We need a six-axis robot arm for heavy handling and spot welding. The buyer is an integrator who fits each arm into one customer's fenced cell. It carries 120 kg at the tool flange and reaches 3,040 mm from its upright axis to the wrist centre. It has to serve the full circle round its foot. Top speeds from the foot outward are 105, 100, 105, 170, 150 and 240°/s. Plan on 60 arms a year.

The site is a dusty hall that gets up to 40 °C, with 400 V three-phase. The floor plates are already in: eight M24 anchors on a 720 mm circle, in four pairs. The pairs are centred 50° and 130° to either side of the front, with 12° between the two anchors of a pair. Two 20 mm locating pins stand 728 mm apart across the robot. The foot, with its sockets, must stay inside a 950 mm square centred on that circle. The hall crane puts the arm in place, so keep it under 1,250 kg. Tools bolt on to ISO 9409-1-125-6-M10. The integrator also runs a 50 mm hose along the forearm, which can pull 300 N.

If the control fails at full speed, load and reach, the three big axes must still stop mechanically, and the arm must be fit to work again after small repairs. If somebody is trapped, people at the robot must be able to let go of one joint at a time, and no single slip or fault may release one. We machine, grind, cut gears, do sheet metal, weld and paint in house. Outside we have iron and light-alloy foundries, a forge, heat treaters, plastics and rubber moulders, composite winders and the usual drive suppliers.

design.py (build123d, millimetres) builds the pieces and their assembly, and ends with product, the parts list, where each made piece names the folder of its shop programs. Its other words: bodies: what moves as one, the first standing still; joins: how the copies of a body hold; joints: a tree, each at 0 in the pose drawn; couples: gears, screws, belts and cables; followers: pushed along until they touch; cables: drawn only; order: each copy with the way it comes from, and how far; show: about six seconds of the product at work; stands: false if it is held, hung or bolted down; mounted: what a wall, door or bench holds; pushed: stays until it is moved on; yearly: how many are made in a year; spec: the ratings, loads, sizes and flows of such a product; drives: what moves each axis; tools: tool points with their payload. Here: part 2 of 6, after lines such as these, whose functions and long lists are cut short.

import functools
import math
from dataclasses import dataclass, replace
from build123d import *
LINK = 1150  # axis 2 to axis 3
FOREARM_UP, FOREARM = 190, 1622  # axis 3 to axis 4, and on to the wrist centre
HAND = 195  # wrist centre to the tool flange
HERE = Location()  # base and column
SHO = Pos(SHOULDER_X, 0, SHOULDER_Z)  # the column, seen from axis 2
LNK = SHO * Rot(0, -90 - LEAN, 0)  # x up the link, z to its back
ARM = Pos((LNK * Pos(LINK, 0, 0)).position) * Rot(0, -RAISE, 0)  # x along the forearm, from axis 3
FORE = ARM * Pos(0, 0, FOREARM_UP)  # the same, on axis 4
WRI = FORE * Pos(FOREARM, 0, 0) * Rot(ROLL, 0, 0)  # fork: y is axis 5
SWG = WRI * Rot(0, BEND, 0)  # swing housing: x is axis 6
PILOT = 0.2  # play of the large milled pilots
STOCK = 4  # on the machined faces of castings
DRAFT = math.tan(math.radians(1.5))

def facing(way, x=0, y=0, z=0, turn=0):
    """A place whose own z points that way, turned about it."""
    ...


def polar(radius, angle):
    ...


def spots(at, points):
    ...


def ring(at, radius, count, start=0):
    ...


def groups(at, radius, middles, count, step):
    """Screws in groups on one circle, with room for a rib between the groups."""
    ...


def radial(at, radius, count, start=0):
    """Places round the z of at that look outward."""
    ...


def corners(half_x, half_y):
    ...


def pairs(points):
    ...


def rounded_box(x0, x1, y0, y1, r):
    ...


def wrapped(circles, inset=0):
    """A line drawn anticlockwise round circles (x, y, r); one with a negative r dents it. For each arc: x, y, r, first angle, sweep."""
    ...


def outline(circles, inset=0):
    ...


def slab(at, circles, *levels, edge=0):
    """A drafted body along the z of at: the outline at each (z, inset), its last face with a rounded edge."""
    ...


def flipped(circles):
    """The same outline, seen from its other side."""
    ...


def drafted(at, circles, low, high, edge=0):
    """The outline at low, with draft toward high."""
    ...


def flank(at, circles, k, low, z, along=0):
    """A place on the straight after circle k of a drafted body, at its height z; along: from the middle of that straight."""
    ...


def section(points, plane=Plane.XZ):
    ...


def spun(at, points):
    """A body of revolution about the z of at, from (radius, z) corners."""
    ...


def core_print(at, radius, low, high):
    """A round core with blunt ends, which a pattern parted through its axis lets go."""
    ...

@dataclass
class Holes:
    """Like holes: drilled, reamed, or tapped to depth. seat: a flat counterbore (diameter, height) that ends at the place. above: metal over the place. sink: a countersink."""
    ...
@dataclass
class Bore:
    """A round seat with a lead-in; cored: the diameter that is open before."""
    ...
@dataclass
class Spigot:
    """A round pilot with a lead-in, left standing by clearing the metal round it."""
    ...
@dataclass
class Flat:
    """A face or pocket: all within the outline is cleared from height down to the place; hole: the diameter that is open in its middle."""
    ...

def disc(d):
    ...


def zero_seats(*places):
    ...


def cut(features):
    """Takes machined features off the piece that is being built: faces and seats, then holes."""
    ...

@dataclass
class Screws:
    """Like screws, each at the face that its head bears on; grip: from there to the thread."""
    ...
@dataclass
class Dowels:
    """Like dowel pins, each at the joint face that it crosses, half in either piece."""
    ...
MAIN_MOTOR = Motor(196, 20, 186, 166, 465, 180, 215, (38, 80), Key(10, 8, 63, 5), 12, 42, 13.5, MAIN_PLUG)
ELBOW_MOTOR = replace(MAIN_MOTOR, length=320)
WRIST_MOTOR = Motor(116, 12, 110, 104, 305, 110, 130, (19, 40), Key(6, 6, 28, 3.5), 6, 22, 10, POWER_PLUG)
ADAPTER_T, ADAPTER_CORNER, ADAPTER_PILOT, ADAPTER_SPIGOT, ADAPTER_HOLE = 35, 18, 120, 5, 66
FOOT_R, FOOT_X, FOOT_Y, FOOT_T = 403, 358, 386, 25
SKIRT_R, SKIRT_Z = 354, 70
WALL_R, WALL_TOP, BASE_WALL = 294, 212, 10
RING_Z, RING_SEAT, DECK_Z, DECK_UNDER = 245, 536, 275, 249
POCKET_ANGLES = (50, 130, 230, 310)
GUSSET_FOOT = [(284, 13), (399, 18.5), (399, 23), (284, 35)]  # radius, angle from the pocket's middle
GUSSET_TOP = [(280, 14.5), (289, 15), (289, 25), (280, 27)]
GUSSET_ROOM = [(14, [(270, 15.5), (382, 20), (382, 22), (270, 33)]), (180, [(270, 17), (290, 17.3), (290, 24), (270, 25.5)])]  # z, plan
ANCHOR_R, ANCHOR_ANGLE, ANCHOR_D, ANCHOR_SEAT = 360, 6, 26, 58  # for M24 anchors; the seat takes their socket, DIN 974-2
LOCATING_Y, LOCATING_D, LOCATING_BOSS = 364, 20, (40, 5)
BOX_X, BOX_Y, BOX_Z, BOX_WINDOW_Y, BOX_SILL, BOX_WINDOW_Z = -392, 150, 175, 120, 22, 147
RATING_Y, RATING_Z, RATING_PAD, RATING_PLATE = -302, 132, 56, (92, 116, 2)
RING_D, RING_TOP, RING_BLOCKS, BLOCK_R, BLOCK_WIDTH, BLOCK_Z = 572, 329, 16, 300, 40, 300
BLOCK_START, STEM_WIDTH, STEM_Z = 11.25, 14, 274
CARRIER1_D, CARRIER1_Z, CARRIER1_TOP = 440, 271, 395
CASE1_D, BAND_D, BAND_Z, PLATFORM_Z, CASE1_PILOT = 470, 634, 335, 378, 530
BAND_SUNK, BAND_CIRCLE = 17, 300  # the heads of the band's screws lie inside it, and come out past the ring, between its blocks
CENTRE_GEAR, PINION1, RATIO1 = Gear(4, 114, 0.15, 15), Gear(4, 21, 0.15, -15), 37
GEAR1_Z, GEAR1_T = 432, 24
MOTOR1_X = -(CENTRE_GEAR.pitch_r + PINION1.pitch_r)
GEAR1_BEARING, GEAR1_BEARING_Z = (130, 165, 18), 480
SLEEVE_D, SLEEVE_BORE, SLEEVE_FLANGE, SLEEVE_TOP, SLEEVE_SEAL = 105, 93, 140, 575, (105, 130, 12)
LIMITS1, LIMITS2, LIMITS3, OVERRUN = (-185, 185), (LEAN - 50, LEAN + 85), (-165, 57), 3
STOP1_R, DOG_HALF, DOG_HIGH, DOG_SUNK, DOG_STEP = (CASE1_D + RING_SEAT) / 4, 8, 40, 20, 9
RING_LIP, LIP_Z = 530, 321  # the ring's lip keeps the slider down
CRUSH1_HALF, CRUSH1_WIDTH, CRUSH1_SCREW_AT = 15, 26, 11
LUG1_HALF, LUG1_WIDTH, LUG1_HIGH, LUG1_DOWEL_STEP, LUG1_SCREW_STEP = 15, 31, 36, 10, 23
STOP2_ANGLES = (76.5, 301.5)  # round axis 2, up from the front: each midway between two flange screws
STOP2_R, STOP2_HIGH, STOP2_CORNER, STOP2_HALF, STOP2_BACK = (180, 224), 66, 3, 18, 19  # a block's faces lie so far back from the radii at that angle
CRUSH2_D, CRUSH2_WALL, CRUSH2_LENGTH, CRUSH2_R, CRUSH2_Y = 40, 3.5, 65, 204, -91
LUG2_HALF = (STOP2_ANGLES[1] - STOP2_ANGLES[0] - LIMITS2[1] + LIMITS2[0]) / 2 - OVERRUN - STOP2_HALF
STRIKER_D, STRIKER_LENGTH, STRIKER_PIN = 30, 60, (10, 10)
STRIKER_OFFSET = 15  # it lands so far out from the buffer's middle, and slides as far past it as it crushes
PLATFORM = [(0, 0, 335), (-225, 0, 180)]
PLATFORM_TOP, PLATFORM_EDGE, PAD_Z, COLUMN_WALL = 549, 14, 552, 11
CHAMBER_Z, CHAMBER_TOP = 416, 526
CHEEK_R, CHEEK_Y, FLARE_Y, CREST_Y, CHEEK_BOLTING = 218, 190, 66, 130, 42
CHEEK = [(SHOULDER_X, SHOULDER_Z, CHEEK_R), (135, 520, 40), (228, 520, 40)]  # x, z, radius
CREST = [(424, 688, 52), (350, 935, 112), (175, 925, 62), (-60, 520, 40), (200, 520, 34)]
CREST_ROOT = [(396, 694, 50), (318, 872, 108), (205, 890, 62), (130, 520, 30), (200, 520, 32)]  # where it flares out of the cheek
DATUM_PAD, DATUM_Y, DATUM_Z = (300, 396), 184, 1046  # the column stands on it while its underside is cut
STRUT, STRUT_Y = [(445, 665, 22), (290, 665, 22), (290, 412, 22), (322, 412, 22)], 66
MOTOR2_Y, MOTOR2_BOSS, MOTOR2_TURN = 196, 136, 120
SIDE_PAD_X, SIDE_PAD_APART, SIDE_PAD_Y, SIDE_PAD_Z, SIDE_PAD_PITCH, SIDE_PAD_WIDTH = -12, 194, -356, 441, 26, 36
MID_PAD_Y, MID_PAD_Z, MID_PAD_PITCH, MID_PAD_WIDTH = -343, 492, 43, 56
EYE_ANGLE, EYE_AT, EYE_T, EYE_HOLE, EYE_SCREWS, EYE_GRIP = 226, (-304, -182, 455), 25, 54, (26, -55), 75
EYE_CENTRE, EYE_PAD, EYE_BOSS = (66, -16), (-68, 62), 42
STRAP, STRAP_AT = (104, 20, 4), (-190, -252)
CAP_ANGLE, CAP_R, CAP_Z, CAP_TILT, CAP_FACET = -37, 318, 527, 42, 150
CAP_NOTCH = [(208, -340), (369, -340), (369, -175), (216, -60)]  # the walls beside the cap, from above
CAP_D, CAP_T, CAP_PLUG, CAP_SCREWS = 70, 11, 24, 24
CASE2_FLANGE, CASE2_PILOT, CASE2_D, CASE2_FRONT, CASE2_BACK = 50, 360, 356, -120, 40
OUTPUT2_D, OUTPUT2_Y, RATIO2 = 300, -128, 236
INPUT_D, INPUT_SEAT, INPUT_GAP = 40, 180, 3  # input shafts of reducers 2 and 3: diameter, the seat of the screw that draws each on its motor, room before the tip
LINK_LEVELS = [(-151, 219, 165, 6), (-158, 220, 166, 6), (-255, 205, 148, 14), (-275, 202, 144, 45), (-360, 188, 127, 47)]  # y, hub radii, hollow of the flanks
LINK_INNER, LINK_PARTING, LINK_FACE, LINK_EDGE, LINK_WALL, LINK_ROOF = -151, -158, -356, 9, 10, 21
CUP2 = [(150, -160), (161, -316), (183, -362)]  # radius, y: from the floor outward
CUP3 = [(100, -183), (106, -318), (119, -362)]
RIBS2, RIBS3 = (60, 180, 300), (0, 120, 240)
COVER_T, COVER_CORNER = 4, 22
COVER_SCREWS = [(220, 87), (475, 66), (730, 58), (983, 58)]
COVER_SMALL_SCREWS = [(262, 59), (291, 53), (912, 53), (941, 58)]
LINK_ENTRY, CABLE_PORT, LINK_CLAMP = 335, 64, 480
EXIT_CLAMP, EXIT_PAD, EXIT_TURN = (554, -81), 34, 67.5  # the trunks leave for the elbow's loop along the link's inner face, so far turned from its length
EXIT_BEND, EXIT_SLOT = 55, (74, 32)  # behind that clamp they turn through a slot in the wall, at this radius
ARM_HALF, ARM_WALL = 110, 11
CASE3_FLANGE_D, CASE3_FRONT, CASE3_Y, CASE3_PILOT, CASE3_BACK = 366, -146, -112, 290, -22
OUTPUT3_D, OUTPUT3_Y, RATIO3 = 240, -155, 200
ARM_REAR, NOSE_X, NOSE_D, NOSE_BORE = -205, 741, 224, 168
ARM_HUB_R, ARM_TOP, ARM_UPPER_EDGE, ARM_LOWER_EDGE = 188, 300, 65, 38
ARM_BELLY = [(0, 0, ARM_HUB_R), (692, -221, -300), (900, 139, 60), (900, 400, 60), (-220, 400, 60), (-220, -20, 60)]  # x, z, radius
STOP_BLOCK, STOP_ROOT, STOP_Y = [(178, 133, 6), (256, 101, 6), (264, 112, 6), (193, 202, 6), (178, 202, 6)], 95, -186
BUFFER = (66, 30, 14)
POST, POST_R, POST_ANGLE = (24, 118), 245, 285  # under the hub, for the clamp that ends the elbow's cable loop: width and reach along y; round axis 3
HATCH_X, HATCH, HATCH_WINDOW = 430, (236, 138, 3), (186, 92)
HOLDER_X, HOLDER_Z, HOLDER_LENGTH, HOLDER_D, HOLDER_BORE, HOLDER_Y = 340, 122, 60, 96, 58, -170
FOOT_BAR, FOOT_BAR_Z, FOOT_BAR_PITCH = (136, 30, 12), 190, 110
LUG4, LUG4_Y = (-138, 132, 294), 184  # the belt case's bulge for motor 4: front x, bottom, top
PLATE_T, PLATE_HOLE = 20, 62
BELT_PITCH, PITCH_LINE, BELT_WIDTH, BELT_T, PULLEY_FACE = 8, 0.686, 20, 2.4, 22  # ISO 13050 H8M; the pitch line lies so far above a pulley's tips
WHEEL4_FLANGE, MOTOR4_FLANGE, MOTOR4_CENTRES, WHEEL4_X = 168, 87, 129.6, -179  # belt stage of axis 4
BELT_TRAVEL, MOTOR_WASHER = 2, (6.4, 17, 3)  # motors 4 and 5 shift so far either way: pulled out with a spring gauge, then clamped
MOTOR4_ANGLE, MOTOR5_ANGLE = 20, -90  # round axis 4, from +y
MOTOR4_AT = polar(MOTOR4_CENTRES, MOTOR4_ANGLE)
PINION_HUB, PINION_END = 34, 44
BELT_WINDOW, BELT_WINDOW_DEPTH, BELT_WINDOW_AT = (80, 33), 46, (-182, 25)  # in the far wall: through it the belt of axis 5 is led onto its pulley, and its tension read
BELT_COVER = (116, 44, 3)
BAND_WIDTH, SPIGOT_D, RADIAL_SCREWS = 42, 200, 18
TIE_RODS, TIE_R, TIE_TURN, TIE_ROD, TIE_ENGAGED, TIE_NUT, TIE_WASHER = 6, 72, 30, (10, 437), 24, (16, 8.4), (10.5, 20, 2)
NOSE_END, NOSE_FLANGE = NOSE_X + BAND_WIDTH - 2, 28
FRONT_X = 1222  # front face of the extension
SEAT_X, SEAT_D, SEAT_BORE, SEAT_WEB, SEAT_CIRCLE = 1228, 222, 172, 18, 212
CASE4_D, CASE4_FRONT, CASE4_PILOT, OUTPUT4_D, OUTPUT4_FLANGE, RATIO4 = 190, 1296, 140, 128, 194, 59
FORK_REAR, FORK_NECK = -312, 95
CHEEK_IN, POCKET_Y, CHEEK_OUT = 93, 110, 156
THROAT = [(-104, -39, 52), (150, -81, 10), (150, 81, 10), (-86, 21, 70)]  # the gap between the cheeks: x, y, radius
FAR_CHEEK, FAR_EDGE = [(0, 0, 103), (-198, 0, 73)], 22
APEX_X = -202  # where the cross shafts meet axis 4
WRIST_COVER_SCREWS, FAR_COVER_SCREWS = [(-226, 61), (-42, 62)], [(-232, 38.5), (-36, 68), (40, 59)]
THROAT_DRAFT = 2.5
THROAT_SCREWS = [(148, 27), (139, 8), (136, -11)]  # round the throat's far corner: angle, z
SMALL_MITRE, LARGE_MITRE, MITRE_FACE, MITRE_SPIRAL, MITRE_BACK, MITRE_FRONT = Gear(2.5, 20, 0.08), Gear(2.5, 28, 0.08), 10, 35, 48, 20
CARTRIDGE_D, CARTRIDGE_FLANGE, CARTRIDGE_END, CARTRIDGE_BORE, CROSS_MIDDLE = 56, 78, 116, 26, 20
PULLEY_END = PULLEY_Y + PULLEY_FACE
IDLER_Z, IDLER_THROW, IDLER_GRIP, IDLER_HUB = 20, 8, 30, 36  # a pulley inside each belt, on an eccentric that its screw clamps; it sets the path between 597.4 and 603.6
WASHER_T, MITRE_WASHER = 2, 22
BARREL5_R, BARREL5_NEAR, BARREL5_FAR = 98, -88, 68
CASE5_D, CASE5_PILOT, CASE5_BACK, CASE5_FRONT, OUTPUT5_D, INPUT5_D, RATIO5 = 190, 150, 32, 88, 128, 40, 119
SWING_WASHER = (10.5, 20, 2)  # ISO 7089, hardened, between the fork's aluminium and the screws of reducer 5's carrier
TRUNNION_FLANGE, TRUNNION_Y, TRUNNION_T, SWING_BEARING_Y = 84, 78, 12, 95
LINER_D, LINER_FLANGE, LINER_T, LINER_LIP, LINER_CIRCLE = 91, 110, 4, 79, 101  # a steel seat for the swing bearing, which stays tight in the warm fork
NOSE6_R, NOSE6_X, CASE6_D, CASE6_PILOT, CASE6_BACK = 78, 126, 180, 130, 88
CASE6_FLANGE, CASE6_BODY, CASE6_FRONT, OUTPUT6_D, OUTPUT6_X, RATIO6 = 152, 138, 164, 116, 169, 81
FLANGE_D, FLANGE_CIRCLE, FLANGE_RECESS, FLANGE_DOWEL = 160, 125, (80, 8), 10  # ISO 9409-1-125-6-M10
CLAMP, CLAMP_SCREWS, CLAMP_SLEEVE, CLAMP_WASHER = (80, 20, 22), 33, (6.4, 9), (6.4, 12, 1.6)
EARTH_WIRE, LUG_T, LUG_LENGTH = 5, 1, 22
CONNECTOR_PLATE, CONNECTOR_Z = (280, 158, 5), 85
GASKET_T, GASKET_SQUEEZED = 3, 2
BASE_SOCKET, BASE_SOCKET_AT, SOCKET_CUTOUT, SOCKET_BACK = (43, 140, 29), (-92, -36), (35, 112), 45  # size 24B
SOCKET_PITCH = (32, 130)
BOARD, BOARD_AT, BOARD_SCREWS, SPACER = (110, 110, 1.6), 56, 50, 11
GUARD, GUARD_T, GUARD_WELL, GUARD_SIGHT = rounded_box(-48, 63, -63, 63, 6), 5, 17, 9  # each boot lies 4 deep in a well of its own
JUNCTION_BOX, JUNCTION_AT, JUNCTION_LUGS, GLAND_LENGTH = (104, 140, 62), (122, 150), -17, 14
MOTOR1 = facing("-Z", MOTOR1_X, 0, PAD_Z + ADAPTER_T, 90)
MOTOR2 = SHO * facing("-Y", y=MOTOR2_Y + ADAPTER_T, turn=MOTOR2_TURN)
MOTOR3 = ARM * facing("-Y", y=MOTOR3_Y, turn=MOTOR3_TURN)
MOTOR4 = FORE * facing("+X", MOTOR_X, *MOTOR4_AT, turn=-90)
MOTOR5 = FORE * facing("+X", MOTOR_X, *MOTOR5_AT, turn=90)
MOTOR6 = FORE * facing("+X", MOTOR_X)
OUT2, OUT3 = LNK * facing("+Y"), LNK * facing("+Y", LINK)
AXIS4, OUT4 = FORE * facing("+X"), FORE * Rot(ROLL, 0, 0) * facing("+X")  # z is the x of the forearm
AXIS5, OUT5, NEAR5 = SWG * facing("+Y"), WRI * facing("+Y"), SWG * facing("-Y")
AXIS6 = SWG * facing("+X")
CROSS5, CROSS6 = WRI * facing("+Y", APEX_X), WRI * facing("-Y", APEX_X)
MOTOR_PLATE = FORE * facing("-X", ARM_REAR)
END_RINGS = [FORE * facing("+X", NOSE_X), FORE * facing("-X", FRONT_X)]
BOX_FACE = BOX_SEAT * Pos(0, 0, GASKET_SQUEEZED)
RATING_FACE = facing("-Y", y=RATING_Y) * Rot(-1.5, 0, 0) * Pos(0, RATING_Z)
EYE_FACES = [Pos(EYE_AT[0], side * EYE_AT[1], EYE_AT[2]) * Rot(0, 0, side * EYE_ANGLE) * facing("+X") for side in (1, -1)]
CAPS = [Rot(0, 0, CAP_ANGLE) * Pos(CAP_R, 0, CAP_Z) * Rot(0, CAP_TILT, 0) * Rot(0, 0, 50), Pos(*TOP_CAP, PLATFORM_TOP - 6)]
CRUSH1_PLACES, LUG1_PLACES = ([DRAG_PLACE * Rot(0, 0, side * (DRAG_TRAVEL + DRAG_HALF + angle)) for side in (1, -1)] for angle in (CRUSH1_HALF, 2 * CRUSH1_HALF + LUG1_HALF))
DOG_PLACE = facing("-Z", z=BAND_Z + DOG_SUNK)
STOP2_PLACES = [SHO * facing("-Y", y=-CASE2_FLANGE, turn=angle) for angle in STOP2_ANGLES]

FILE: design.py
LUG2_PLACE = SHO * facing("+Y", turn=STOP2_HALF + LUG2_HALF + OVERRUN - LIMITS2[0] - STOP2_ANGLES[1])
CRUSH2_FACES = [LUG2_PLACE * Rot(0, 0, side * LUG2_HALF) * Pos(CRUSH2_R, side * (STOP2_BACK - CRUSH2_LENGTH), CRUSH2_Y) * Rot(-side * math.degrees(math.atan(1 / DRAFT)), 0, 0) for side in (1, -1)]
COVER_FACE = LNK * facing("-Y", y=LINK_FACE)
BELLY_SLOPE = wrapped(ARM_BELLY)[1][3] % 360 - 270
HATCH_FACE = ARM * Rot(0, -BELLY_SLOPE, 0) * facing("-Z", HATCH_X, 0, -ARM_HUB_R - 2)
FOOT_BAR_FACE = ARM * facing("-Y", HOLDER_X, -ARM_HALF, FOOT_BAR_Z)
HOLDER = ARM * facing("+X", HOLDER_X - HOLDER_LENGTH / 2, HOLDER_Y, HOLDER_Z)
BUFFER_FACES = [flank(ARM * facing("-Y"), STOP_BLOCK, k, STOP_ROOT, -STOP_Y - BUFFER[1] / 2 - 5) for k in (4, 0)]


def striker_seat(face, angle):
    """Where a striker stands that meets this buffer when axis 3 has turned so far; its y is the robot's."""
    tip = ARM * Rot(0, angle, 0) * ARM.inverse() * face * Pos(math.copysign(STRIKER_OFFSET, angle), 0, BUFFER[2])
    toward = tip.position - (tip * Pos(0, 0, 1)).position
    return Pos(tip.position) * Rot(0, math.degrees(math.atan2(toward.X, toward.Z)), 0) * Pos(0, 0, -STRIKER_LENGTH)


STRIKER_SEATS = [striker_seat(face, limit + math.copysign(OVERRUN, limit)) for face, limit in zip(BUFFER_FACES, LIMITS3)]
NEAR_FACE, FAR_FACE = WRI * facing("-Y", y=-CHEEK_OUT), WRI * facing("+Y", y=CHEEK_OUT)
IDLERS = [WRI * facing("-Y", APEX_X / 2, -POCKET_Y, IDLER_Z), WRI * facing("+Y", APEX_X / 2, POCKET_Y, -IDLER_Z)]
JUNCTION = MOTOR_PLATE * Pos(*JUNCTION_AT, PLATE_T)
BASE_SOCKETS = spots(BOX_FACE, [(x, 0, CONNECTOR_PLATE[2]) for x in BASE_SOCKET_AT])
BOARD_PLACE = BOX_FACE * Pos(BOARD_AT, 0, -SPACER - BOARD[2])
GUARD_FACE = BOX_FACE * Pos(BOARD_AT, 0, CONNECTOR_PLATE[2])
THROAT_PLUG_FACE = WRI * Pos(THROAT[0][0] - THROAT[0][2] + THROAT_DRAFT, 6, 0) * Rot(0, math.degrees(THROAT_DRAFT / 110), 0) * facing("+X", z=-18)
BELT_PLUG_FACE = ARM * facing("+Y", WHEEL4_X + PULLEY_FACE / 2, LUG4_Y, FOREARM_UP + MOTOR4_AT[1])  # the belt of axis 4 is guided onto its pulley through here
BELT_COVER_FACE = ARM * facing("+Y", BELT_WINDOW_AT[0], ARM_HALF, BELT_WINDOW_AT[1], 90)
THROAT_SCREW_FACES = [WRI * Pos(*THROAT[3][:2], z) * Rot(0, 0, angle) * facing("-X", THROAT[3][2] - THROAT_DRAFT * (1 - abs(z) / 110) - 0.2) for angle, z in THROAT_SCREWS]
CLAMPS = [flank(facing("+Y"), flipped(CHEEK), 1, -STOCK, 48, 100) * Rot(0, 0, 90), LNK * facing("-Y", LINK_CLAMP, LINK_INNER - LINK_WALL - 12, 0, 90),
          LNK * facing("+Y", EXIT_CLAMP[0], LINK_INNER + EXIT_PAD, EXIT_CLAMP[1], 90 - EXIT_TURN), ARM * facing("-Y", y=-POST[1], turn=POST_ANGLE) * Pos(POST_R, 0)]
EXIT_APEX = CLAMPS[2] * Pos(0, CLAMP[1] / 2 + EXIT_BEND, -EXIT_PAD)  # the middle of the slot, on the link's inner face


def on_platform(x, y, turn):
    """A place on the platform, whose halves fall away for draft."""
    return Pos(x, 0, PLATFORM_TOP) * Rot(-math.copysign(math.degrees(math.atan(0.7 * DRAFT)), y), 0, 0) * Pos(0, y) * Rot(0, 0, turn)


LEAD_CLAMPS = [on_platform(-250, 146, -90), facing("+Y", 95, CHEEK_Y + 2, 630, 90)]
STRAP_PLACE = on_platform(*STRAP_AT, -90)
EARTH_LUGS = [facing("-Z", -100, -60, DECK_UNDER, 180), on_platform(-84, 34, 200), on_platform(-62, -74, 240), LNK * facing("-Y", LINK_ENTRY + 108, LINK_INNER - LINK_WALL, 34, 180),
              ARM * facing("+Y", LUG4[0] - 20, LUG4_Y, LUG4[1] + 26, 120), BOX_FACE * facing("-Z", -6, 40, 0, 90)]  # on bare metal: base, column twice, link, arm housing, connector plate
LINK_PORT = LNK * facing("+Y", LINK_ENTRY, LINK_INNER)
SLEEVE_ENDS = [facing("-Z", z=DECK_UNDER - 8), Pos(0, 0, SLEEVE_TOP)]
TIE_FACES, TIE_SEATS = (ring(AXIS4 * Pos(0, 0, x), TIE_R, TIE_RODS, TIE_TURN) for x in (FRONT_X - BAND_WIDTH + 1, NOSE_END))

# the zero seats of each axis, on its fixed and its turning side; at zero the link is upright, the forearm level and the wrist straight
ZERO1 = [Rot(0, 0, BLOCK_START + 112.5) * facing("+X", r, 0, z) for r, z in ((BLOCK_R - 0.5, RING_TOP - 14), (BAND_D / 2, BAND_Z + 14))]
ZERO2 = [SHO * Rot(0, -151.5, 0) * facing("+X", CHEEK_R, -CASE2_FLANGE / 2), LNK * Rot(0, -61.5, 0) * facing("+X", LINK_LEVELS[0][1] - 2.5, OUTPUT2_Y - 10)]
ZERO3 = [LNK * Pos(LINK, 0, 0) * Rot(0, -56.25, 0) * facing("+X", LINK_LEVELS[1][2] - 2, LINK_PARTING - 10), ARM * Rot(0, -146.25, 0) * facing("+X", CASE3_FLANGE_D / 2, CASE3_Y - 17)]
ZERO4 = [FORE * facing("+Y", CASE4_FRONT - 12, CASE4_D / 2), WRI * facing("+Y", FORK_REAR + 8, FORK_NECK + 1)]
ZERO5 = [WRI * facing("+Z", 0, CHEEK_IN + 9, FAR_CHEEK[0][2]), SWG * facing("+Z", 0, BARREL5_FAR - 12, BARREL5_R)]
ZERO6 = [SWG * facing("+Y", x, d / 2) for x, d in (((NOSE6_X + CASE6_FLANGE) / 2, CASE6_D), (HAND - 18, FLANGE_D))]

# ---------------------------------------------------------------- turning parts, each with its key on +x and its teeth in mesh
TURN_PINION1 = facing("-Z", MOTOR1_X, 0, PAD_Z + ADAPTER_T, -CENTRE_GEAR.meshed(PINION1, 0, 180))
TURN_SHAFTS = AXIS4 * Rot(0, 0, MOTOR4_ANGLE)


def mitre_mate(gear, pinion, at):
    """The place at, turned so that a mitre gear there meshes with the one at pinion."""
    def bearing(place, other):
        way = (place.inverse() * other * Pos(0, 0, 1)).position
        return math.degrees(math.atan2(way.Y, way.X))

    return at * Rot(0, 0, bearing(at, pinion) + 180 / gear.teeth + bearing(pinion, at))


MITRE_PINIONS = TURN_SHAFTS * facing("-Z", z=FOREARM + APEX_X)
TURN_CROSS5 = mitre_mate(LARGE_MITRE, MITRE_PINIONS, CROSS5)
TURN_CROSS6 = mitre_mate(SMALL_MITRE, MITRE_PINIONS, CROSS6)
TURN_PIVOT6 = mitre_mate(SMALL_MITRE, AXIS6, NEAR5)
CROSS_SHAFTS = [TURN_CROSS5, TURN_CROSS6, TURN_PIVOT6, OUT5]

# ---------------------------------------------------------------- screws and dowels
RING_SCREWS = Screws("Ring screw", radial(Pos(0, 0, (RING_Z + DECK_Z) / 2 + 1), RING_D / 2 - 1.5, RING_BLOCKS // 2, BLOCK_START + 22.5), 8, 30, (RING_D - RING_SEAT) / 2 - 1.5, "ISO10642")
CARRIER1_SCREWS = Screws("Carrier screw", ring(facing("-Z", z=DECK_UNDER), 190, 16, 11.25), 16, 45, CARRIER1_Z - DECK_UNDER)
CASE1_SCREWS = Screws("Band screw", ring(facing("-Z", z=BAND_Z + BAND_SUNK), BAND_CIRCLE, RING_BLOCKS), 16, 50, PLATFORM_Z - BAND_Z - BAND_SUNK)
SLEEVE_SCREWS = Screws("Sleeve screw", ring(facing("-Z", z=DECK_UNDER - 8), 62, 4, 45), 6, 20, 8)
GEAR1_SCREWS = Screws("Gear screw", ring(Pos(0, 0, GEAR1_Z + GEAR1_T), 86, 6, 30), 10, 40, GEAR1_T)
MOTOR12_SCREWS = Screws("Main motor screw", MAIN_MOTOR.screws(MOTOR1) + MAIN_MOTOR.screws(MOTOR2), 12, 75, MAIN_MOTOR.plate + ADAPTER_T)
PINION1_LENGTH = PAD_Z + ADAPTER_T - GEAR1_Z + 3
PINION1_SCREW = Screws("Pinion screw", [TURN_PINION1 * Pos(0, 0, PINION1_LENGTH - 4)], 12, 100, PINION1_LENGTH - 4 - MAIN_MOTOR.shaft[1])
INPUT_SCREWS = Screws("Input screw", [motor * Pos(0, 0, INPUT_SEAT) for motor in (MOTOR2, MOTOR3)], MAIN_MOTOR.end_screw, 120, INPUT_SEAT - MAIN_MOTOR.shaft[1])
STOP1_SCREWS = Screws("Stop screw", groups(DOG_PLACE * Pos(0, 0, DOG_HIGH - 13), STOP1_R - 1.5, [0], 2, DOG_STEP), 12, 45, DOG_HIGH - 13)
LUG1_SCREWS = Screws("Stop lug screw", [p for lug in LUG1_PLACES for p in groups(lug * Pos(0, 0, LUG1_HIGH - 13), STOP1_R, [0], 2, LUG1_SCREW_STEP)], 12, 40, LUG1_HIGH - 13)
CRUSH1_SCREWS = Screws("Crush block screw", [block * Pos(*polar((RING_SEAT - CRUSH1_WIDTH) / 2, side * CRUSH1_SCREW_AT), LUG1_HIGH - 7) for block, side in zip(CRUSH1_PLACES, (1, -1))], 6, 40, LUG1_HIGH - 7)
EYE_BOLTS = Screws("Eye screw", [face * Pos(0, up, EYE_GRIP) for face in EYE_FACES for up in EYE_SCREWS], 12, 100, EYE_GRIP)
STRAP_SCREW = Screws("Strap screw", [STRAP_PLACE * Pos(0, 0, STRAP[2])], 8, 12, STRAP[2], "ISO7380")
CAP_BOLTS = Screws("Cap screw", [p for cap in CAPS for p in ring(cap * Pos(0, 0, CAP_T - 4), CAP_SCREWS, 2)], 6, 16, CAP_T - 4, "ISO7380")
CASE2_CIRCLE, CASE2_STEP, STOP2_SUNK = 198, 15, 17
CASE2_SCREWS = Screws("Reducer 2 screw", spots(SHO * facing("-Y", y=-CASE2_FLANGE), [polar(CASE2_CIRCLE, angle) for angle in range(9, 360, CASE2_STEP)
                                                                                    if min(abs(angle - block) for block in STOP2_ANGLES) > CASE2_STEP]), 16, 75, CASE2_FLANGE)
STOP2_HOLES = [p for block in STOP2_PLACES for p in groups(block * Pos(0, 0, STOP2_HIGH - STOP2_SUNK), CASE2_CIRCLE, [0], 2, CASE2_STEP)]
FLANGE2_SCREWS = Screws("Flange block screw", STOP2_HOLES, 16, 130, STOP2_HIGH - STOP2_SUNK + CASE2_FLANGE)
CRUSH2_SCREWS = Screws("Crush tube screw", [face * Pos(0, 0, CRUSH2_WALL) for face in CRUSH2_FACES], 8, 20, CRUSH2_WALL)
CUP2_SCREWS = Screws("Shoulder screw", groups(LNK * facing("-Y", y=CUP2[0][1] + 2), 122, [a + 60 for a in RIBS2], 6, 17), 16, 55, OUTPUT2_Y - CUP2[0][1] - 2)
CUP3_SCREWS = Screws("Elbow screw", groups(LNK * facing("-Y", LINK, CUP3[0][1] + 2), 79, [a + 60 for a in RIBS3], 4, 24), 16, 50, OUTPUT3_Y - CUP3[0][1] - 2)
COVER_BOLTS = Screws("Cover screw", spots(COVER_FACE * Pos(0, 0, COVER_T), pairs(COVER_SCREWS)), 8, 16, COVER_T, "ISO7380")
COVER_SMALL_BOLTS = Screws("Small cover screw", spots(COVER_FACE * Pos(0, 0, COVER_T), pairs(COVER_SMALL_SCREWS)), 6, 12, COVER_T, "ISO7380")
CLAMP_GRIP = CLAMP[2] + CLAMP_WASHER[2]
CLAMP_BOLTS = Screws("Clamp screw", [p for clamp in LEAD_CLAMPS + CLAMPS for p in ring(clamp * Pos(0, 0, CLAMP_GRIP), CLAMP_SCREWS, 2)], 6, 35, CLAMP_GRIP, "ISO7380")
EARTH_SCREWS = Screws("Earth screw", [lug * Pos(0, 0, LUG_T) for lug in EARTH_LUGS], 6, 10, LUG_T)
CASE3_SCREWS = Screws("Reducer 3 screw", ring(ARM * facing("-Y", y=CASE3_FRONT + 13), 166, 16), 12, 45, CASE3_Y - CASE3_FRONT - 13)
MOTOR3_SCREWS = Screws("Motor 3 screw", ELBOW_MOTOR.screws(MOTOR3), 12, 40, ELBOW_MOTOR.plate)
PLATE_SCREWS = Screws("Plate screw", spots(MOTOR_PLATE * Pos(0, 0, PLATE_T - 9), [(-72, -72), (-82, 84), (82, 84), (-76, 250), (76, 250), (166, 40), (122, 46)]), 8, 30, PLATE_T - 9)
WRIST_MOTOR_SCREWS = Screws("Wrist motor screw", [p for motor in (MOTOR4, MOTOR5, MOTOR6) for p in WRIST_MOTOR.screws(motor, MOTOR_WASHER[2])], 6, 30, WRIST_MOTOR.plate + MOTOR_WASHER[2])
PINION45_SCREWS = Screws("Wrist pinion screw", [p * Pos(0, 0, PINION_END + WASHER_T) for p in (MOTOR4, MOTOR5)], 6, 16, PINION_END - WRIST_MOTOR.shaft[1] + WASHER_T, "ISO7380")
HATCH_SCREWS = Screws("Hatch screw", spots(HATCH_FACE * Pos(0, 0, HATCH[2]), corners(HATCH[0] / 2 - 10, HATCH[1] / 2 - 10)), 6, 12, HATCH[2], "ISO7380")
BELT_COVER_SCREWS = Screws("Belt cover screw", ring(BELT_COVER_FACE * Pos(0, 0, BELT_COVER[2]), BELT_COVER[0] / 2 - 9, 2), 6, 12, BELT_COVER[2], "ISO7380")
BUFFER_SCREWS = Screws("Buffer screw", [p for face in BUFFER_FACES for p in ring(face * Pos(0, 0, 3), 24, 2)], 5, 12, 3, "ISO7380")
FOOT_BAR_SCREWS = Screws("Foot bar screw", ring(FOOT_BAR_FACE * Pos(0, 0, FOOT_BAR[2]), FOOT_BAR_PITCH / 2, 2), 8, 25, FOOT_BAR[2])
BLANKING_SCREWS = Screws("Blanking screw", ring(ARM * facing("+Y", HOLDER_X, ARM_HALF, FOOT_BAR_Z), FOOT_BAR_PITCH / 2, 2), 8, 10, 0, "ISO7380")
HOLDER_SCREWS = Screws("Holder screw", ring(FOOT_BAR_FACE * facing("-Z", z=7), 17, 2), 6, 16, FOOT_BAR[2] - 7)
RADIAL_BOLTS = Screws("Extension screw", [p for end in END_RINGS for p in radial(end * Pos(0, 0, BAND_WIDTH / 2), NOSE_D / 2, RADIAL_SCREWS)], 8, 25, (NOSE_D - SPIGOT_D) / 2, "ISO10642")
SEAT_SCREWS = Screws("Seat screw", ring(AXIS4 * Pos(0, 0, SEAT_X), SEAT_CIRCLE / 2, RADIAL_SCREWS, 180 / RADIAL_SCREWS), 4, 16, SEAT_X - FRONT_X)
CASE4_SCREWS = Screws("Reducer 4 screw", ring(FORE * facing("-X", SEAT_X - SEAT_WEB), 78, 12, 15), 8, 35, SEAT_WEB)
OUTPUT4_SCREWS = Screws("Fork screw", ring(OUT4 * facing("-Z", z=SEAT_X + 12), 53, 8, 22.5), 10, 90, FOREARM + FORK_REAR - SEAT_X - 12)
CARTRIDGE_SCREWS = Screws("Cartridge screw", [p for at in (CROSS5, CROSS6) for p in ring(at * Pos(0, 0, CARTRIDGE_END), 33.5, 4, 45)], 5, 16, CARTRIDGE_END - POCKET_Y)
TRUNNION_SCREWS = Screws("Trunnion screw", ring(NEAR5 * Pos(0, 0, TRUNNION_Y + TRUNNION_T - 5.5), 35.5, 6), 5, 16, TRUNNION_T - 5.5)
LINER_SCREWS = Screws("Liner screw", ring(WRI * facing("-Y", y=-POCKET_Y - LINER_T), LINER_CIRCLE / 2, 6), 4, 12, LINER_T)
THROAT_BOLTS = Screws("Throat screw", THROAT_SCREW_FACES, 5, 8, 0, "ISO7380")
MITRE_SCREWS = Screws("Mitre screw", [p * facing("-Z", z=MITRE_FRONT - WASHER_T) for p in (*CROSS_SHAFTS, AXIS6, MITRE_PINIONS)], 6, 16, WASHER_T + 1, "ISO7380")
PULLEY_SCREWS = Screws("Pulley screw", [p * Pos(0, 0, PULLEY_END + WASHER_T) for p in CROSS_SHAFTS], 6, 16, WASHER_T + 1, "ISO7380")
IDLER_SCREWS = Screws("Idler screw", [p * Pos(IDLER_THROW, 0, IDLER_GRIP) for p in IDLERS], 10, 45, IDLER_GRIP)
CASE5_SCREWS = Screws("Reducer 5 screw", groups(AXIS5 * Pos(0, 0, CASE5_FRONT - 9), 85, [180], 10, 30), 8, 30, CASE5_FRONT - 9 - BARREL5_FAR)
OUTPUT5_SCREWS = Screws("Swing screw", ring(OUT5 * Pos(0, 0, POCKET_Y + SWING_WASHER[2]), 50, 8, 22.5), 10, 35, POCKET_Y + SWING_WASHER[2] - CHEEK_IN)
CASE6_SCREWS = Screws("Reducer 6 screw", ring(AXIS6 * Pos(0, 0, CASE6_FLANGE), 79, 12, 15), 8, 40, CASE6_FLANGE - NOSE6_X)
FLANGE_SCREWS = Screws("Flange screw", ring(AXIS6 * Pos(0, 0, HAND - 9), 50, 12, 15), 8, 30, HAND - 9 - OUTPUT6_X)
NEAR_COVER_BOLTS = Screws("Wrist cover screw", spots(NEAR_FACE * Pos(0, 0, COVER_T), pairs(WRIST_COVER_SCREWS)), 5, 12, COVER_T, "ISO7380")
FAR_COVER_BOLTS = Screws("Far cover screw", spots(FAR_FACE * Pos(0, 0, COVER_T), pairs(FAR_COVER_SCREWS)), 4, 12, COVER_T, "ISO7380")
CONNECTOR_SCREWS = Screws("Connector plate screw", spots(BOX_FACE * Pos(0, 0, CONNECTOR_PLATE[2]), [(x, y) for x in (-130, 130) for y in (-62, 0, 62)] + pairs([(0, 71), (65, 71)])),
                          6, 16, CONNECTOR_PLATE[2] + GASKET_SQUEEZED, "ISO7380")
SOCKET_SCREWS = Screws("Socket screw", [p for at in BASE_SOCKETS for p in spots(at * Pos(0, 0, 5), corners(SOCKET_PITCH[0] / 2, SOCKET_PITCH[1] / 2))], 4, 10, 5)
BOARD_BOLTS = Screws("Board screw", spots(BOARD_PLACE * facing("-Z"), corners(BOARD_SCREWS, BOARD_SCREWS)), 3, 6, BOARD[2], "ISO7380")
GUARD_SCREWS = Screws("Guard screw", spots(GUARD_FACE * Pos(0, 0, GUARD_T), pairs([(-16, 52), (28, 52)])), 4, 10, GUARD_T, "ISO7380")
RATING_SCREWS = Screws("Rating plate screw", spots(RATING_FACE * Pos(0, 0, RATING_PLATE[2]), corners(RATING_PLATE[0] / 2 - 9, RATING_PLATE[1] / 2 - 9)), 5, 10, RATING_PLATE[2], "ISO7380")
JUNCTION_SCREWS = Screws("Junction box screw", spots(JUNCTION * Pos(0, 0, 4), [(JUNCTION_LUGS, side * (JUNCTION_BOX[1] / 2 + 8)) for side in (1, -1)]), 6, 16, 4)

LUG1_DOWELS = Dowels("Stop lug dowel", [p for lug in LUG1_PLACES for p in groups(lug, STOP1_R, [0], 2, LUG1_DOWEL_STEP)], 20, 40, hard=True)
STOP2_DOWELS = Dowels("Stop block dowel", [block * Pos(CASE2_CIRCLE, 0) for block in STOP2_PLACES], 20, 60, hard=True)

LINK_DOWELS = Dowels("Link dowel", [OUT2 * Pos(-122, 0, OUTPUT2_Y), OUT3 * Pos(79, 0, OUTPUT3_Y)], 12, 24)
EXTENSION_DOWEL = Dowels("Extension dowel", [AXIS4 * Pos(*polar(TIE_R, 180), NOSE_END + 1)], 10, 24)
# a round dowel or a pilot locates each of these five joints, and a diamond pin clocks it; that is pressed in with its relief toward the dowel or pilot
CARRIER1_DOWEL = Dowels("Carrier dowel", [Pos(190, 0, CARRIER1_Z)], 12, 24, diamond=1)
FORK_DOWEL = Dowels("Fork dowel", [OUT4 * facing("-Z", 53, 0, FOREARM + FORK_REAR)], 8, 20, diamond=1)
PLATE_PINS, FLANGE_PINS = spots(MOTOR_PLATE, [(-62, 84), (62, 84)]), ring(AXIS6 * Pos(0, 0, OUTPUT6_X), 28, 2)
SWING_PINS = ring(OUT5 * Pos(0, 0, CHEEK_IN) * Rot(0, 0, 90), 50, 2)
PLATE_DOWEL = Dowels("Plate dowel", PLATE_PINS[:1], 8, 20)
PLATE_DIAMOND = replace(PLATE_DOWEL, name="Plate diamond pin", places=PLATE_PINS[1:], diamond=1)
FLANGE_DIAMOND = Dowels("Flange dowel", FLANGE_PINS[:1], 8, 20, diamond=1)
SWING_DOWEL = Dowels("Swing dowel", SWING_PINS[:1], 8, 32, pull=5)
SWING_DIAMOND = replace(SWING_DOWEL, name="Swing diamond pin", places=SWING_PINS[1:], diamond=-1)


# ================================================================ castings: the skin as cast, the room that cores or sand leave, and what is machined
def roof(low, high, reach=700):
    """The space between two faces that close in from y = 0, as a pattern drawn along y wants."""
    fall = reach * DRAFT * 0.7
    points = [(-reach, low + fall), (0, low), (reach, low + fall), (reach, high - fall), (0, high), (-reach, high - fall)]
    return Solid.extrude(section(points, Plane.YZ.offset(-reach)), (2 * reach, 0, 0))


@functools.cache
def base_skin():
    with BuildPart() as skin:
        revolve(section([(0, -STOCK), (FOOT_R + 1, -STOCK), (FOOT_R, FOOT_T - 4), (FOOT_R - 4, FOOT_T), (SKIRT_R, FOOT_T), (WALL_R, SKIRT_Z), (WALL_R - 4, WALL_TOP),
                         (RING_SEAT / 2 + 5, RING_Z - 3), (RING_SEAT / 2 + 4, DECK_Z + STOCK), (CARRIER1_D / 2 - STOCK, DECK_Z + STOCK), (CARRIER1_D / 2 - STOCK - 2, CARRIER1_Z + STOCK - 1),
                         (0, CARRIER1_Z + STOCK - 1)]), Axis.Z)
        for middle in POCKET_ANGLES:  # gussets
            for side in (1, -1):
                loft([section([polar(r, middle + side * angle) for r, angle in plan], Plane.XY.offset(z))
                      for plan, z in ((GUSSET_FOOT, FOOT_T - 1), (GUSSET_TOP, WALL_TOP - 2))], ruled=True)
        add(drafted(HERE, rounded_box(-FOOT_X, FOOT_X, -FOOT_Y, FOOT_Y, 20), -STOCK - 1, DECK_Z + 10), mode=Mode.INTERSECT)
        add(slab(HERE, rounded_box(BOX_X, -200, -BOX_Y, BOX_Y, 10), (-STOCK, -STOCK * DRAFT), (BOX_Z, BOX_Z * DRAFT), edge=6))  # connector box
        add([drafted(place, disc(LOCATING_BOSS[0]), -1, LOCATING_BOSS[1]) for place in ring(Pos(0, 0, FOOT_T), LOCATING_Y, 2, 90)])
        add(slab(HERE, rounded_box(-RATING_PAD, RATING_PAD, RATING_Y, -250, 8), (0, 0), (WALL_TOP - 12, (WALL_TOP - 12) * DRAFT), edge=4))
    return skin.part


@functools.cache
def base_room():
    """The core, with its prints under the foot, in the deck and in the connector window."""
    inner = WALL_R - BASE_WALL
    with BuildPart() as room:
        revolve(section([(0, -40), (inner + 42, -40), (inner + 41, 14), (inner - 1, SKIRT_Z - 8), (inner - 5, WALL_TOP - 5), (inner - 32, DECK_UNDER - STOCK),
                         (SLEEVE_D / 2 - STOCK, DECK_UNDER - STOCK), (SLEEVE_D / 2 - STOCK - 1, DECK_Z + 30), (0, DECK_Z + 30)]), Axis.Z)
        for middle in POCKET_ANGLES:  # the gussets are hollow
            for side in (1, -1):
                loft([section([polar(r, middle + side * angle) for r, angle in plan], Plane.XY.offset(z)) for z, plan in [(-10, GUSSET_ROOM[0][1]), *GUSSET_ROOM]], ruled=True)
        add(drafted(HERE, rounded_box(BOX_X + BASE_WALL, -200, BASE_WALL + 16 - BOX_Y, BOX_Y - BASE_WALL - 16, 8), -10, BOX_Z - BASE_WALL, edge=6))
        add(drafted(HERE, rounded_box(BOX_X - 40, -300, -BOX_WINDOW_Y, BOX_WINDOW_Y, 8), -10, BOX_WINDOW_Z, edge=6))
        add(base_skin() & Solid.make_box(2 * BASE_WALL + 4, 2 * BOX_Y, BOX_SILL + STOCK, Plane((BOX_X - BASE_WALL, -BOX_Y, -STOCK))), mode=Mode.SUBTRACT)  # sill
    return room.part


BASE_TOOLING = Holes("Tooling", ring(Pos(0, 0, DECK_Z + STOCK), 234, 4, 45), 8, 38)
BASE_LEVELLING = Holes("Levelling", [Pos(*polar(388, angle), FOOT_T) for angle in POCKET_ANGLES], 8, FOOT_T + STOCK + 1)
BASE_ANCHORS = Holes("Anchor", [Pos(*polar(ANCHOR_R, a + side * ANCHOR_ANGLE), FOOT_T) for a in POCKET_ANGLES for side in (1, -1)], ANCHOR_D, FOOT_T + STOCK + 1, above=8)
BASE_CUTS = [
    Flat("Foot", facing("-Z"), [(0, 0, 425)], STOCK + 0.5, 630),
    Flat("Seat of the carrier screws", facing("-Z", z=DECK_UNDER), disc(420), STOCK + 0.5, SLEEVE_D - 10),
    Flat("Deck", Pos(0, 0, DECK_Z), disc(RING_SEAT + 24), STOCK + 1, CARRIER1_D - 20),
    Flat("Carrier face", Pos(0, 0, CARRIER1_Z), disc(CARRIER1_D - 2), STOCK, SLEEVE_D - 10),
    Bore("Carrier pilot", Pos(0, 0, DECK_Z), CARRIER1_D + PILOT, DECK_Z - CARRIER1_Z, CARRIER1_D - 2),
    Bore("Sleeve bore", Pos(0, 0, CARRIER1_Z), SLEEVE_D + PILOT, CARRIER1_Z - DECK_UNDER + 1, SLEEVE_D - 10, 0),
    Spigot("Ring seat", Pos(0, 0, DECK_Z), RING_SEAT - 2 * PILOT, DECK_Z - RING_Z, RING_D + 4),
    *[Bore("Anchor seat", place, ANCHOR_SEAT, 2, ANCHOR_D, 0, 20) for place in BASE_ANCHORS.places],
    Holes("Locating", ring(Pos(0, 0, FOOT_T + LOCATING_BOSS[1]), LOCATING_Y, 2, 90)[:1], LOCATING_D, FOOT_T + LOCATING_BOSS[1] + 1, "ream"),
    Flat("Locating slot", Pos(0, -LOCATING_Y, -1), [(0, side, LOCATING_D / 2) for side in (1, -1)], FOOT_T + LOCATING_BOSS[1] + 2),  # toward the round hole
    CARRIER1_SCREWS.clear(), SLEEVE_SCREWS.tapped(), CARRIER1_DOWEL.reamed(), RING_SCREWS.tapped(), LUG1_SCREWS.tapped(), LUG1_DOWELS.reamed(), CRUSH1_SCREWS.tapped(),
    CONNECTOR_SCREWS.tapped(wall=BASE_WALL + 5), RATING_SCREWS.tapped(), EARTH_SCREWS[:1].tapped(),
    BASE_ANCHORS, BASE_TOOLING, BASE_LEVELLING]


def make_base():
    with BuildPart() as base:
        add(base_skin())
        add(base_room(), mode=Mode.SUBTRACT)
        cut(BASE_CUTS)
    return base.part


@functools.cache
def ring_skin():
    """Widest at its top, where the mould parts."""
    top, high = RING_TOP, RING_TOP - RING_Z + STOCK
    with BuildPart() as skin:
        revolve(section([(RING_LIP / 2 - STOCK + high * DRAFT, RING_Z - STOCK), (RING_D / 2 - high * DRAFT, RING_Z - STOCK), (RING_D / 2, top), (RING_LIP / 2 - STOCK, top)]), Axis.Z)
        with PolarLocations(0, RING_BLOCKS, BLOCK_START):  # each block with its stem
            for width, out, low in ((BLOCK_WIDTH, BLOCK_R, BLOCK_Z), (STEM_WIDTH, BLOCK_R - 4, STEM_Z)):
                add(drafted(HERE, rounded_box(RING_D / 2 - 10, out, -width / 2, width / 2, 3), top, low))
    return skin.part


RING_HOLES = Holes("Cam block", ring(Pos(0, 0, RING_TOP), BLOCK_R - 10, RING_BLOCKS // 2, BLOCK_START), 6.8, RING_TOP - RING_Z + STOCK + 1)
RING_CUTS = [
    Flat("Underside", facing("-Z", z=RING_Z), disc(RING_D - 2), STOCK + 1, RING_LIP - 20),
    Bore("Seat", facing("-Z", z=RING_Z), RING_SEAT, LIP_Z - RING_Z, RING_LIP - 2 * STOCK),
    Bore("Lip", facing("-Z", z=LIP_Z), RING_LIP, RING_TOP - LIP_Z + 0.5, RING_LIP - 2 * STOCK, 0),
    RING_SCREWS.clear(), RING_HOLES, zero_seats(ZERO1[0])]


def make_axis_ring():
    with BuildPart() as band:
        add(ring_skin())
        cut(RING_CUTS)
    return band.part


BACK = facing("+Y")


def crest(wall=0):
    """The cheek's swelling toward motor 2; with wall, the room inside it."""
    with BuildPart() as swelling:
        loft([BACK * Pos(0, 0, y + wall) * outline(flipped(shape), wall) for y, shape in ((FLARE_Y, CREST_ROOT), (CREST_Y, CREST))], ruled=True)
        add(slab(BACK, flipped(CREST), (CREST_Y + wall, wall), (CHEEK_Y + 2 - wall - 2 * bool(wall), wall + 2), edge=24 - wall))
    return swelling.part


@functools.cache
def column_skin():
    with BuildPart() as skin:
        extrude(Pos(0, 0, PLATFORM_Z - STOCK) * outline(PLATFORM), PLATFORM_TOP - PLATFORM_Z + 20)
        add(roof(0, PLATFORM_TOP), mode=Mode.INTERSECT)
        fillet([e for e in skin.edges() if e.bounding_box().min.Z > PLATFORM_TOP - 10 and e.bounding_box().size.Y > 1], PLATFORM_EDGE)
        add(Solid.make_cylinder(CAP_FACET, 40).moved(CAPS[0]) & Solid.extrude(section(CAP_NOTCH, Plane.XY.offset(CHAMBER_Z)), (0, 0, 200)), mode=Mode.SUBTRACT)
        add(column_pads())
        add(drafted(BACK, flipped(CHEEK), -STOCK, CHEEK_Y, edge=10))
        add(crest())
        add(drafted(BACK, flipped(rounded_box(*DATUM_PAD, DATUM_Z - 30, DATUM_Z + STOCK, 3)), CREST_Y + 1, DATUM_Y))
        add(drafted(BACK, flipped(STRUT), -1, STRUT_Y, edge=8))
        add(drafted(SHO * BACK, disc(2 * MOTOR2_BOSS + 4), CHEEK_Y - 30, MOTOR2_Y + STOCK))
        for side in (1, -1):  # pads for fittings
            x = SIDE_PAD_X + side * SIDE_PAD_APART / 2
            pad = [(x, SIDE_PAD_Z + way * (SIDE_PAD_PITCH + 4), SIDE_PAD_WIDTH / 2) for way in (1, -1)]
            add(drafted(facing("-Y"), pad, 290, -SIDE_PAD_Y, edge=4))
        add(drafted(facing("-Y"), rounded_box(SIDE_PAD_X - MID_PAD_WIDTH / 2, SIDE_PAD_X + MID_PAD_WIDTH / 2, MID_PAD_Z - 56, MID_PAD_Z + 42, 8), 310, -MID_PAD_Y, edge=3))
        add([slab(face, rounded_box(-EYE_T, EYE_T, *EYE_PAD, 10), (-12, -12), (0, 0)) for face in EYE_FACES])
    return skin.part


def column_pads():
    """The raised seats on the platform: motor 1 and the sleeve's collar."""
    half = MAIN_MOTOR.flange / 2 + 2
    with BuildPart() as pads:
        extrude(Pos(MOTOR1_X, 0, CHAMBER_TOP + 4) * outline(rounded_box(-half, half, -half, half, 32)), 40)
        extrude(Pos(0, 0, CHAMBER_TOP + 4) * outline(disc(SLEEVE_FLANGE)), 40)
        add(roof(0, PAD_Z + STOCK + 2), mode=Mode.INTERSECT)
    return pads.part


@functools.cache
def column_chamber():
    """The core of gear chamber 1, with its prints; the lower one forms the underside."""
    with BuildPart() as room:
        add(slab(HERE, PLATFORM, (CHAMBER_Z, COLUMN_WALL), (CHAMBER_TOP, COLUMN_WALL + 3), edge=10))
        add(Solid.make_cylinder(CAP_FACET, 60).moved(CAPS[0] * Pos(0, 0, -20)), mode=Mode.SUBTRACT)
        add([slab(face, rounded_box(-EYE_T + 4, EYE_T - 4, -60, 90, 10), (-EYE_BOSS, 0), (-5, -4)) for face in EYE_FACES], mode=Mode.SUBTRACT)
        add(spun(HERE, [(0, GEAR1_BEARING_Z - 2 - STOCK), (97, GEAR1_BEARING_Z - 2 - STOCK), (102, CHAMBER_TOP + 1), (0, CHAMBER_TOP + 1)]), mode=Mode.SUBTRACT)
        add(core_print(HERE, CASE1_PILOT / 2 - STOCK, PLATFORM_Z - 20, CHAMBER_Z + 4))
        extrude(Pos(0, 0, PLATFORM_Z - 60) * outline(PLATFORM, -8), 60 - STOCK)
        add(core_print(HERE, SLEEVE_D / 2 + 4, CHAMBER_Z, PAD_Z + 45))
        add(core_print(Pos(MOTOR1_X, 0, 0), ADAPTER_PILOT / 2 - STOCK, CHAMBER_TOP - 20, PAD_Z + 45))
    return room.part


@functools.cache
def cheek_room():
    """The core of the cheek, with its prints."""
    with BuildPart() as room:
        add(slab(BACK, flipped(CHEEK), (COLUMN_WALL, COLUMN_WALL), (CHEEK_Y - COLUMN_WALL - 2, COLUMN_WALL + 4), edge=8))
        add(crest(COLUMN_WALL))
        add(Solid.make_box(900, 400, 200, Plane((-300, -100, PLATFORM_TOP - 200))), mode=Mode.SUBTRACT)
        add(spun(SHO * BACK, [(0, 0), (CHEEK_R + 12, 0), (CHEEK_R + 2, CHEEK_BOLTING), (0, CHEEK_BOLTING)]), mode=Mode.SUBTRACT)
        add(spun(SHO * BACK, [(0, MOTOR2_Y - 32), (MOTOR2_BOSS - 12, MOTOR2_Y - 32), (MOTOR2_BOSS, CHEEK_Y), (0, CHEEK_Y)]), mode=Mode.SUBTRACT)
        add(spun(SHO * BACK, [(0, -60), (CASE2_PILOT / 2 - STOCK - 2, -60), (CASE2_PILOT / 2 - STOCK, 0), (CASE2_PILOT / 2 - STOCK, CHEEK_BOLTING + 4), (0, CHEEK_BOLTING + 4)]))
        add(spun(SHO * BACK, [(0, 100), (ADAPTER_PILOT / 2 - STOCK, 100), (ADAPTER_PILOT / 2 - STOCK - 4, MOTOR2_Y + 50), (0, MOTOR2_Y + 50)]))
    return room.part


COLUMN_TOOLING = Holes("Tooling", spots(facing("-Y", y=-1), [(385, 565), (352, 470)]), 8, STRUT_Y + 2)  # for the screws that hold it on the machine
